Desktop computer builders need a dual tower heat pipe heat sink for a processor. It takes the heat from the processor's lid and gives it to air driven by a fan that stands between the towers. The buyer already has the fan, its holder and the sprung bracket that clamps the heat sink down.

The computer sits on or under a desk, with its board flat or upright, in dry indoor air that carries some dust. Air flows front to rear. Tall memory modules stand on the board beside the lid, so the heat sink must leave them clear. Nobody will service it beyond blowing out dust and renewing the grease.

| Need | Target or limit |
|---|---|
| Yearly volume | 20,000 |
| Heat, continuous | 125 W, with the lid at most 45 K above inlet air |
| Temperatures | Inlet air 5 to 40 °C; lid up to 95 °C |
| Processor lid | 30 × 30 mm; mating face flat within 0.05 mm, Ra 1.6 µm or better |
| Bracket | Two flat feet, centres 34 mm apart across the airflow, each 4 mm wide and 20 mm long, with a central half-ball point 2 mm across; 400 N in all |
| Fan between the towers | 120 × 120 × 25 mm, with 3 mm free at each face for its holder |
| Height above the lid | 165 mm at most |
| Outline | 115 mm along the airflow, 135 mm across it, at most |
| Memory modules | Reach 38 mm above the lid, from 55 mm outward on both sides across the airflow |
| Mass | 650 g at most |
| Noise | No distinct blade tone at 1 m |
| Factory cost | 16 USD at most |

## Design

Heights are measured from the processor lid. "Along" means along the airflow, "across" means across it.

**What the brief asks of the metal**

1. **Heat.** I design for 150 W, a fifth above the 125 W asked, to allow for old grease and dust.
2. **Force.** The bracket puts 200 N on each side of the base. With the board upright, the pipes also carry the towers as cantilevers.
3. **Mass.** The 650 g limit turns out to set the fin size more than the room does.

**Getting 150 W out of a 30 mm square**

4. **Four 6 mm pipes, each a U with a leg in each tower.** A stock pipe carries 65 W straight and loses about 2.5% per 45° of bend. The inner pipes turn 218° in all and keep 57 W; the outer ones turn 284° and keep about 55 W. I estimate that the inner pair takes 60% of the heat, so each carries 150 × 0.6 / 2 = 45 W. Two pipes would need 62.5 W each even at 125 W, which is too much. With three, a middle pipe taking 45% would carry 56 W at 125 W, with almost nothing in hand.

5. **Sintered wick.** With the board upright and the air flowing horizontally, the lowest pipe's legs lie 26.7 mm below its run on the base. Its wick must lift the water that far, and fine sintered powder does this better than a grooved bore.

6. **A copper base, 31 × 40 × 5.5 mm.** The 0.5 mm edge chamfers leave a 30 × 39 mm contact face, which covers the lid. The pipes lie 6.2 mm apart, so all four fit within 24.6 mm, over the lid. Under each groove 2.43 mm of copper remains, which costs about 1 K at 150 W.

7. **Ledges for the bracket.** A flat 7.1 mm wide is left on each side of the pipes for the 4 mm feet. A 90° dimple, 3 mm across, takes each locating point, and the flat takes the load. With even pressure from the lid, the moment at an inner groove is 200 × 13.9 − 13.3 × 11.9² / 2 = 1,840 N·mm. On a section 31 mm wide and 2.43 mm thick that gives 60 MPa, ignoring the pipes. Drawn copper bar yields near 200 MPa; annealed bar would be marginal.

**Spreading the legs before the first fin**

8. **Legs 24 mm apart across each tower.** Legs rising straight from the base would leave the fin ends 49 mm from the nearest pipe. Fanned out, they leave 22 mm.

9. **Lean of 52° for the outer pipes and 19° for the inner.** All bends have a radius of 18 mm, three diameters. The outer legs are upright by 35.1 mm, below the first fin's plate at 36.6 mm. At 45° they would not be upright until 39.7 mm. At 60° only 2.4 mm of straight would remain between the bends, where the bender needs about one diameter; 52° leaves 7.1 mm.

**Fins: area against 650 g**

10. **Aluminium 1050-H14, 0.4 mm thick, every 2 mm.** Each tower has 45 fins of 122 × 34.5 mm, long enough to cover the fan frame. With the short fins below them, the total area is about 0.77 m². Copper fins would weigh 3.3 times as much and break both the mass and cost limits. Strip of 0.5 mm would add about 105 g and also fail on mass.

11. **Neither depth nor height goes to its limit.** Filling the 115 mm outline would make the fins 40.5 mm deep and add about 76 g, giving 666 g. Nine more fin levels would fit under 165 mm, but add about 90 g with the longer pipes.

12. **A 34 mm gap.** The 25 mm fan has 4.5 mm free at each face.

13. **Four short fins under each tower.** The memory modules rule out 122 mm fins below 38 mm. The lowest long fin's hooks end at 41.9 mm. Below that fin, 95 mm fins reach 47.5 mm from the centre, 7.5 mm short of the modules.

14. **Toothed inner edges.** Nineteen notches at 6.25 mm break up the edge that faces the fan, to soften the blade tone. Short fins have fifteen.

**Holding 98 fins without solder**

15. **Pressed collars.** Soldering 392 joints to aluminium would need plating and paste, which the cost target argues against. Instead each hole has a collar 1 mm high and 0.2 mm thick, with a 5.92 mm bore. It stretches over the 6 mm pipe. Collar metal yielding at about 90 MPa puts 90 × 0.2 / 0.3 = 60 MPa into the pipe wall, under its yield of about 70. Drawing hardens the collar, and past 70 × 0.3 / 0.2 = 105 MPa, which full-hard 1050 exceeds, the pipe wall would yield. The drawn collar's yield must be measured before release, and the collar thinned if it is higher.

16. **Folded, hooked ends.** The end flanges close most of each gap's sides, so most of the air crosses the whole fin. Except on the lowest fin of each length, eight hooks reach 0.7 mm under the fin below, with 0.05 mm of play, so a fingertip lifts several fins together instead of peeling off one.

**Making 20,000 a year**

- **Fins:** progressive dies, one per length. At 1.8 million long fins a year the tooling cost per fin is small. The outline is symmetrical end to end, so one fin serves both towers.
- **Base:** sawn from 40 mm copper bar and milled. The grooves run out at both ends, so a ball cutter passes straight through. The ridges between them would be 0.06 mm wide at ledge height, so they are cut 1.5 mm lower, where they are 0.8 mm wide.
- **Pipes:** bought sealed, bent and tested. Their closed tips stand above the fins, because they carry little heat.
- **Base joint:** tin-bismuth solder, melting at 138 °C and reflowed near 165 °C, which the sealed pipes bear. The grooves leave 0.07 mm a side for it.

**Order of assembly**

1. Dispense solder paste into the grooves.
2. Lay in the four pipes and hold their legs in a comb.
3. Clamp, reflow and inspect.
4. Skim the contact face, since soldering can move it.
5. Support the bends in a nest. Press on the short fins and then the long ones, one at a time, collars up and teeth inward, with about 50 N a leg.
6. Fold each fin's ends shut before the next one goes on, which clinches its hooks under the fin below.
7. Check the contact face and pack.

**Check against the brief**

| Target | Verdict |
|---|---|
| 20,000 a year | Not shown: 98 × 20,000 = 1.96 million fins a year must be pressed on and folded; cycle time and number of presses are to be worked out |
| 125 W, lid rise 45 K | Pipe capacity met when level, 45 W of 57; upright it isn't shown, and the pipe maker must rate it for a 26.7 mm lift; temperature rise to be tested, with the board flat and upright |
| Air 5 to 40 °C, lid 95 °C | Met: the solder melts 43 K above the lid's limit |
| Lid face | Met: 30 × 39 mm, flat within 0.02 mm, Ra 0.8 |
| Bracket, 400 N | Met: 60 MPa in the base, where drawn bar yields near 200 |
| Fan and 3 mm each face | Gap met: 4.5 mm; tall memory needs the fan raised, and whether its holder allows that is still to be asked |
| Height 165 mm | Met: 146.5 mm, to the pipe tips |
| Outline 115 × 135 mm | Met: 103 × 122 mm |
| Memory modules | Met: 3.9 mm above, 7.5 mm beside |
| Mass 650 g | Met: fins 423, pipes 120, base 44, solder 1; about 590 g |
| Blade tone | To be tested |
| 16 USD | Not costed; aluminium fins, unplated press fits and stock bar serve it, but quotes and assembly time must be added up before release |

**Weak spots**

- **Soft pipes.** Four legs yield at about 4 × 7.3 mm³ × 70 MPa = 2,040 N·mm, so 16 N pushed along the airflow at the middle of a tower's top bends them. A push at a corner needs less. The heat sink must be lifted straight up by both towers, never pushed sideways. The tower's own weight with the board upright causes only about 7 MPa. The push from fitting the fan stays open: the buyer must be asked how hard and where the fan and holder push; if that can bend the legs, the towers need a brace, which isn't in the model yet.
- **Uneven grip.** Pipes vary by ±0.05 mm and collars by ±0.02 mm, so the interference runs from 0.01 to 0.15 mm. Heat transfer at the loose end and pipe stress at the tight end need testing; if the loose end fails, the bands must be narrowed; if the tight end fails, the collar must be thinned, since it yields at the middle of the bands too.
- **Fan overlap.** The fan frame reaches 60 mm from the centre, over the memory modules, so with tall ones its lower edge must stand at least 38 mm up. Its top is then at 158 mm, and its highest 25 mm blows over the fins. The temperature test must be run with the fan there; if the lid rises over 45 K, the towers must become taller, with shallower fins to hold the mass. Whether the buyer's holder reaches that high is still to be asked.
- **No repair.** A leaking pipe scraps the whole heat sink.

design.py (build123d, millimetres) builds the pieces and their assembly, and ends with product, the parts list, where each made piece names the folder of its shop programs. Its other words: bodies: what moves as one, the first standing still; joins: how the copies of a body hold; order: each copy with the way it comes from, and how far; set: formed after fitting; part_of: the larger machine; yearly: how many are made in a year; spec: the ratings, loads, sizes and flows of such a product; tools: tool points with their payload; tolerances: datums, sizes and fits that matter, by piece.

FILE: design.py
from math import cos, radians, sin, tan

from build123d import *


# Base: its underside lies on a processor lid of 30 x 30 or more; the host's bracket bears on the two ledges
BASE_L, BASE_W, BASE_T = 31, 40, 5.5
EDGE_BREAK = 0.5
DIMPLE_D, DIMPLE_Y = 3, 17  # they locate the bracket
RIDGE_DROP = 1.5  # the ridges between the grooves end below the ledges
SOLDER_GAP, GROOVE_BAND = 0.07, 0.03  # 0.03 a side is left round the thickest pipe

# Heat pipes
PIPE_D, PIPE_COUNT = 6, 4  # diameter +-0.05; bent to a gauge that holds the legs within 0.3
RUN_PITCH = 6.2  # side by side on the base
LEG_PITCH, LEG_X = 24, 35  # along a tower, and from the middle
BEND_R = 3 * PIPE_D
INNER_SPLAY, OUTER_SPLAY = 19, 52  # lean of the U, which leaves the bender a diameter of straight between two bends
TIP_RISE, TIP_R = 5, 1.4  # full diameter above the top fin; round of the very ends
BLUNT_L, BLUNT_D = 5, 2.4  # the end that is spun shut
NECK_L, NIPPLE_L, NIPPLE_D = 4, 4.5, 3  # the end that is filled and sealed

# Fins
TOWER_GAP = 34  # takes a 120 x 120 x 25 fan
TOP_Z = 133
FIN_W, FIN_L, SHORT_FIN_L = 34.5, 122, 95
FIN_T, FIN_PITCH = 0.4, 2
FIN_COUNT, SHORT_FIN_COUNT = 45, 4  # in each tower
NOTCH_PITCH, NOTCH_ANGLE = 6.25, 80
NOTCH_COUNT, NOTCH_DEPTH = 15, 2.5  # in every fin
END_NOTCH_COUNT, END_NOTCH_DEPTH = 2, 3  # at each end of a long fin
TOOTH_R, PUNCH_R, CORNER_R = 1, 0.25, 1.5
COLLAR_D, COLLAR_BAND = PIPE_D - 0.08, 0.02
COLLAR_H, COLLAR_T = 2.5 * FIN_T, FIN_T / 2

# Folded ends and their locks: hooks on the flanges catch under the flat tongues of the fin below
FOLD_R, FOLD_K = FIN_T, 0.38  # inside radius, and the neutral layer
FLANGE_H = FIN_PITCH + 0.1  # the flange lands on the round of the next fold
LOCK_XS, LOCK_W = (7.5, 24), 6  # open columns, with a hook on each side
CORNER_W = 3  # the outer corner stays unfolded
RELIEF_W, RELIEF_DEPTH = 1, 1.1
HOOK_W, HOOK_REACH, HOOK_R = 0.7, 0.7, 0.2
HOOK_GAP, HOOK_PLAY = 0.15, 0.05  # round a hook, and under the tongue

GROOVE_R = PIPE_D / 2 + SOLDER_GAP
RUN_YS = [(i - (PIPE_COUNT - 1) / 2) * RUN_PITCH for i in range(PIPE_COUNT)]
LEG_YS = [(i - (PIPE_COUNT - 1) / 2) * LEG_PITCH for i in range(PIPE_COUNT)]
DIMPLES = [(0, -DIMPLE_Y), (0, DIMPLE_Y)]
HOLES = [(LEG_X - TOWER_GAP / 2, y) for y in LEG_YS]
FLANGES = list(zip([0] + [x + LOCK_W / 2 for x in LOCK_XS], [x - LOCK_W / 2 for x in LOCK_XS] + [FIN_W - CORNER_W]))
FOLD_OUT = FOLD_R + FIN_T
HEIGHT = TOP_Z + TIP_RISE + NECK_L + NIPPLE_L
FIN_ZS = [TOP_Z - i * FIN_PITCH for i in reversed(range(SHORT_FIN_COUNT + FIN_COUNT))]


def make_base():
    with BuildPart() as base:
        Box(BASE_L, BASE_W, BASE_T, align=(Align.CENTER, Align.CENTER, Align.MIN))
        chamfer(base.edges().filter_by(Plane.XY), EDGE_BREAK)
        # Grooves with their centres level with the ledges, and the lowered ridges between them
        with BuildSketch(Plane.YZ):
            with Locations([(y, BASE_T) for y in RUN_YS]):
                Circle(GROOVE_R)
            with Locations((0, BASE_T)):
                Rectangle(RUN_YS[-1] - RUN_YS[0], 2 * RIDGE_DROP)
        extrude(amount=BASE_L / 2, both=True, mode=Mode.SUBTRACT)
        with Locations([(x, y, BASE_T) for x, y in DIMPLES]):
            Cone(0, DIMPLE_D / 2, DIMPLE_D / 2, align=(Align.CENTER, Align.CENTER, Align.MAX), mode=Mode.SUBTRACT)
    return base.part


def fin_outline(length):
    """A fin's plate as far as its folds: teeth along x = 0, and a relief beside each flange at both ends."""
    last = (NOTCH_COUNT - 1) // 2
    extra = END_NOTCH_COUNT if length == FIN_L else 0
    with BuildSketch() as outline:
        Rectangle(FIN_W, length, align=(Align.MIN, Align.CENTER))
        fillet(outline.vertices().group_by(Axis.X)[-1], CORNER_R)
        for i in range(-last - extra, last + extra + 1):
            depth = NOTCH_DEPTH if abs(i) <= last else END_NOTCH_DEPTH
            half = depth * tan(radians(NOTCH_ANGLE / 2))
            with Locations((0, i * NOTCH_PITCH)):
                Polygon((0, -half), (depth, 0), (0, half), align=None, mode=Mode.SUBTRACT)
        fillet(outline.vertices().filter_by_position(Axis.X, NOTCH_DEPTH / 2, END_NOTCH_DEPTH + PUNCH_R), PUNCH_R)
        fillet(outline.vertices().group_by(Axis.X)[0].sort_by(Axis.Y)[1:-1], TOOTH_R)
        reliefs = [x0 - RELIEF_W / 2 for x0, _ in FLANGES[1:]] + [x1 + RELIEF_W / 2 for _, x1 in FLANGES]
        with Locations([(x, end * length / 2) for x in reliefs for end in (-1, 1)]):
            RectangleRounded(RELIEF_W, 2 * RELIEF_DEPTH, PUNCH_R, mode=Mode.SUBTRACT)
        for x0, x1 in FLANGES:
            with Locations([((x0 + x1) / 2, end * length / 2) for end in (-1, 1)]):
                Rectangle(x1 - x0, 2 * FOLD_OUT, mode=Mode.SUBTRACT)
    return outline.sketch


def flange_outline(fold):
    """One end's flanges, y on from where a fold of this angle ends. Each hook passes through a relief of the next fin."""
    catch = FIN_PITCH + FIN_T + HOOK_PLAY
    foot = catch + HOOK_W
    shoulder = foot + HOOK_GAP - FIN_PITCH
    neck, toe = HOOK_GAP + HOOK_W, RELIEF_W + HOOK_REACH
    start = FOLD_OUT - radians(90 - fold) * (FOLD_R + FOLD_K * FIN_T)
    with BuildSketch() as hook:
        Polygon((0, shoulder), (neck, shoulder), (neck, catch), (toe, catch), (toe, foot), (HOOK_GAP, foot), (HOOK_GAP, FLANGE_H), (0, FLANGE_H), align=None)
        fillet([v for v in hook.vertices() if v.X > HOOK_W or v.Y > catch], HOOK_R)
    with BuildSketch() as flanges:
        for x0, x1 in FLANGES:
            with Locations((x0, 0)):
                Rectangle(x1 - x0, FLANGE_H - start, align=Align.MIN)
        for side, shape in ((-1, hook.sketch), (1, hook.sketch.mirror(Plane.YZ))):
            with Locations([(x + side * LOCK_W / 2, -start) for x in LOCK_XS]):
                add(shape)
    return flanges.sketch


def fin(length, fold=90):
    """A fin with its top at z = 0: collars up, and both ends folded down by this angle."""
    hinge = Vector(0, length / 2 - FOLD_OUT, -FOLD_OUT)
    with BuildPart() as part:
        with BuildSketch(Plane.XZ.offset(-hinge.Y)):
            for x0, x1 in FLANGES:
                with Locations((x0, 0)):
                    Rectangle(x1 - x0, FIN_T, align=(Align.MIN, Align.MAX))
        revolve(axis=Axis(hinge, (-1, 0, 0)), revolution_arc=fold)
        with BuildSketch(Pos(hinge) * Rot(X=-fold) * Pos(Z=FOLD_OUT)):
            add(flange_outline(fold))
        extrude(amount=-FIN_T)
        # The far end is like the near one
        mirror(about=Plane.XZ)
        with BuildSketch():
            add(fin_outline(length))
        extrude(amount=-FIN_T)
        with Locations(HOLES):
            Cylinder(COLLAR_D / 2 + COLLAR_T, COLLAR_H, align=(Align.CENTER, Align.CENTER, Align.MIN))
            Cylinder(COLLAR_D / 2, 2 * FIN_PITCH, mode=Mode.SUBTRACT)
        # The collar's drawn root is the mouth that leads the pipe in
        mouths, roots, _ = part.edges().filter_by(lambda edge: edge.is_closed).group_by(Axis.Z)
        fillet(mouths, FIN_T)
        fillet(roots, COLLAR_T)
    return part.part


def make_fin():
    return fin(FIN_L)


def make_short_fin():
    # Its ends are folded and locked like the long fins'
    return fin(SHORT_FIN_L)


def heat_pipe(offset, splay, fill_side):
    """A sealed pipe, bought bent: the run lies along x, and both legs rise `offset` further along y."""
    # Drawn solid; it is a soft copper wall of 0.3 round a wick and a vapour core
    r, a = PIPE_D / 2, radians(splay)
    lean = Vector(0, sin(a), cos(a))
    corner = Vector(LEG_X, 0, 0)
    knee = corner + lean * (offset - BEND_R * (1 - cos(a))) / sin(a)
    top = Vector(LEG_X, offset, TOP_Z - BASE_T)
    blunt = [(BLUNT_D / 2, TIP_RISE + BLUNT_L)]
    nipple = [(NIPPLE_D / 2, TIP_RISE + NECK_L), (NIPPLE_D / 2, TIP_RISE + NECK_L + NIPPLE_L)]
    with BuildPart() as pipe:
        with BuildLine() as path:
            run = Line((0, 0, 0), (LEG_X - BEND_R, 0, 0))
            bend = TangentArc(run @ 1, corner + lean * BEND_R, tangent=(1, 0, 0))
            Line(bend @ 1, knee)
            rise = TangentArc(knee, knee + Vector(0, 1 - cos(a), sin(a)) * BEND_R, tangent=lean)
            Line(rise @ 1, top)
        with BuildSketch(Plane.YZ):
            Circle(r)
        sweep(path=path.wire())
        mirror(about=Plane.YZ)
        for side, taper in ((fill_side, nipple), (-fill_side, blunt)):
            foot = (side * LEG_X, offset, top.Z)
            with BuildSketch(Plane(foot, x_dir=(1, 0, 0), z_dir=(0, -1, 0))):
                with BuildLine():
                    tip = FilletPolyline((r, 0), (r, TIP_RISE), *taper, (0, taper[-1][1]), radius=[PIPE_D] * len(taper) + [TIP_R])
                    Polyline(tip @ 1, (0, 0), tip @ 0)
                make_face()
            revolve(axis=Axis(foot, (0, 0, 1)))
    return pipe.part


def make_inner_heat_pipe():
    return heat_pipe(LEG_YS[2] - RUN_YS[2], INNER_SPLAY, fill_side=-1)


def make_outer_heat_pipe():
    return heat_pipe(LEG_YS[3] - RUN_YS[3], OUTER_SPLAY, fill_side=1)


if __name__ == "__main__":
    inner, outer = make_inner_heat_pipe(), make_outer_heat_pipe()
    short_fin, long_fin = make_short_fin(), make_fin()
    towers = [Rot(Z=turn) * Pos(X=TOWER_GAP / 2) for turn in (0, 180)]
    assembly = Compound(children=[
        Location((0, 0, 0)) * make_base(),  # Base-1
        Location((0, RUN_YS[0], BASE_T), (0, 0, 180)) * outer,  # Outer heat pipe-1
        Location((0, RUN_YS[1], BASE_T), (0, 0, 180)) * inner,  # Inner heat pipe-1
        Location((0, RUN_YS[2], BASE_T)) * inner,  # Inner heat pipe-2
        Location((0, RUN_YS[3], BASE_T)) * outer,  # Outer heat pipe-2
        *[tower * Pos(Z=z) * short_fin for z in FIN_ZS[:SHORT_FIN_COUNT] for tower in towers],  # Short fin
        *[tower * Pos(Z=z) * long_fin for z in FIN_ZS[SHORT_FIN_COUNT:] for tower in towers],  # Fin
    ])

PIPES = [f"{kind} heat pipe-{n}" for kind in ("Outer", "Inner") for n in (1, 2)]
FIN_COUNTS = {"Short fin": SHORT_FIN_COUNT, "Fin": FIN_COUNT}
LAYERS = [[f"{kind}-{2 * i + n}" for n in (1, 2)] for kind, count in FIN_COUNTS.items() for i in range(count)]  # both towers, from below
FIN_METAL = {"material": "aluminium 1050-H14", "finish": "aluminium"}
COPPER = {"material": "copper", "finish": "copper"}
product = {
    "name": "Dual tower heat pipe heat sink",
    "yearly": 20000,
    "pieces": {
        "Base": {"folder": "base", **COPPER},
        "Short fin": {"folder": "short_fin", "set": True, **FIN_METAL},
        "Fin": {"folder": "fin", "set": True, **FIN_METAL},
        # Each pipe is tested to 65 W while straight; bent it carries 54 W or more, and an inner one takes 45 W of the 150
        "Inner heat pipe": {"bought": "heat pipe 6 x 336, wall 0.3, sintered wick, water, 65 W", "grams": 29, **COPPER},
        "Outer heat pipe": {"bought": "heat pipe 6 x 357, wall 0.3, sintered wick, water, 65 W", "grams": 31, **COPPER},
    },
    "bodies": {"sink": ["Base-1"]},
    "joins": [
        # Tin-bismuth solder, reflowed at 165 C, which round pipes bear
        *[[pipe, "Base-1", "solder"] for pipe in PIPES],
        *[[copy, pipe, "press"] for layer in LAYERS for copy in layer for pipe in PIPES],
        # A fin goes on with its ends part open; side slides then fold them shut, which clinches the hooks under the fin below
        *[[f"{kind}-{n + 2}", f"{kind}-{n}", "stake"] for kind, count in FIN_COUNTS.items() for n in range(1, 2 * count - 1)],
    ],
    # The pipes settle singly in their grooves and are soldered, a comb holding the legs in place; then the contact face is skimmed.
    # The fins are pressed on one at a time, mouth first, with about 50 N a leg; a nest carries the bends, and the ram's stroke sets the pitch
    "order": [
        {"put": ["Base-1"]},
        *[{"put": [pipe], "from": [0, 0, 1], "travel": 150} for pipe in PIPES],
        *[{"put": layer, "from": [0, 0, 1], "travel": HEIGHT + 10 - z} for layer, z in zip(LAYERS, FIN_ZS)],
    ],
    "part_of": "desktop computer",
    "tolerances": {
        "Base": {"general": "ISO 2768-mK", "datums": [[0, 0, 0]], "features": [
            {"at": [0, 0, 0], "place": 0.02, "ra": 0.8},
            *[{"at": [0, y, BASE_T - GROOVE_R], "size": [-GROOVE_BAND, GROOVE_BAND], "position": 0.05} for y in RUN_YS]]},
        **{kind: {"features": [{"at": [*at, COLLAR_H / 2], "d": COLLAR_D, "size": [-COLLAR_BAND, COLLAR_BAND]} for at in HOLES]} for kind in FIN_COUNTS},
    },
    "spec": {
        "watts": 150,  # heat passed with the host's fan, not power drawn
        "cooling": "forced air",
        "size": [TOWER_GAP + 2 * FIN_W, FIN_L, HEIGHT],
        "grams": 590,
        "mates": [["Base-1", "processor lid", [0, 0, 0], [0, 0, -1]]],
        "swap": {"pull": [0, 0, 1], "grip": "Fin-45", "live": False, "tools": True},
        "loads": [{"on": "Base-1", "newtons": 200, "way": [0, 0, -1], "at": [x, y, BASE_T]} for x, y in DIMPLES],
    },
}
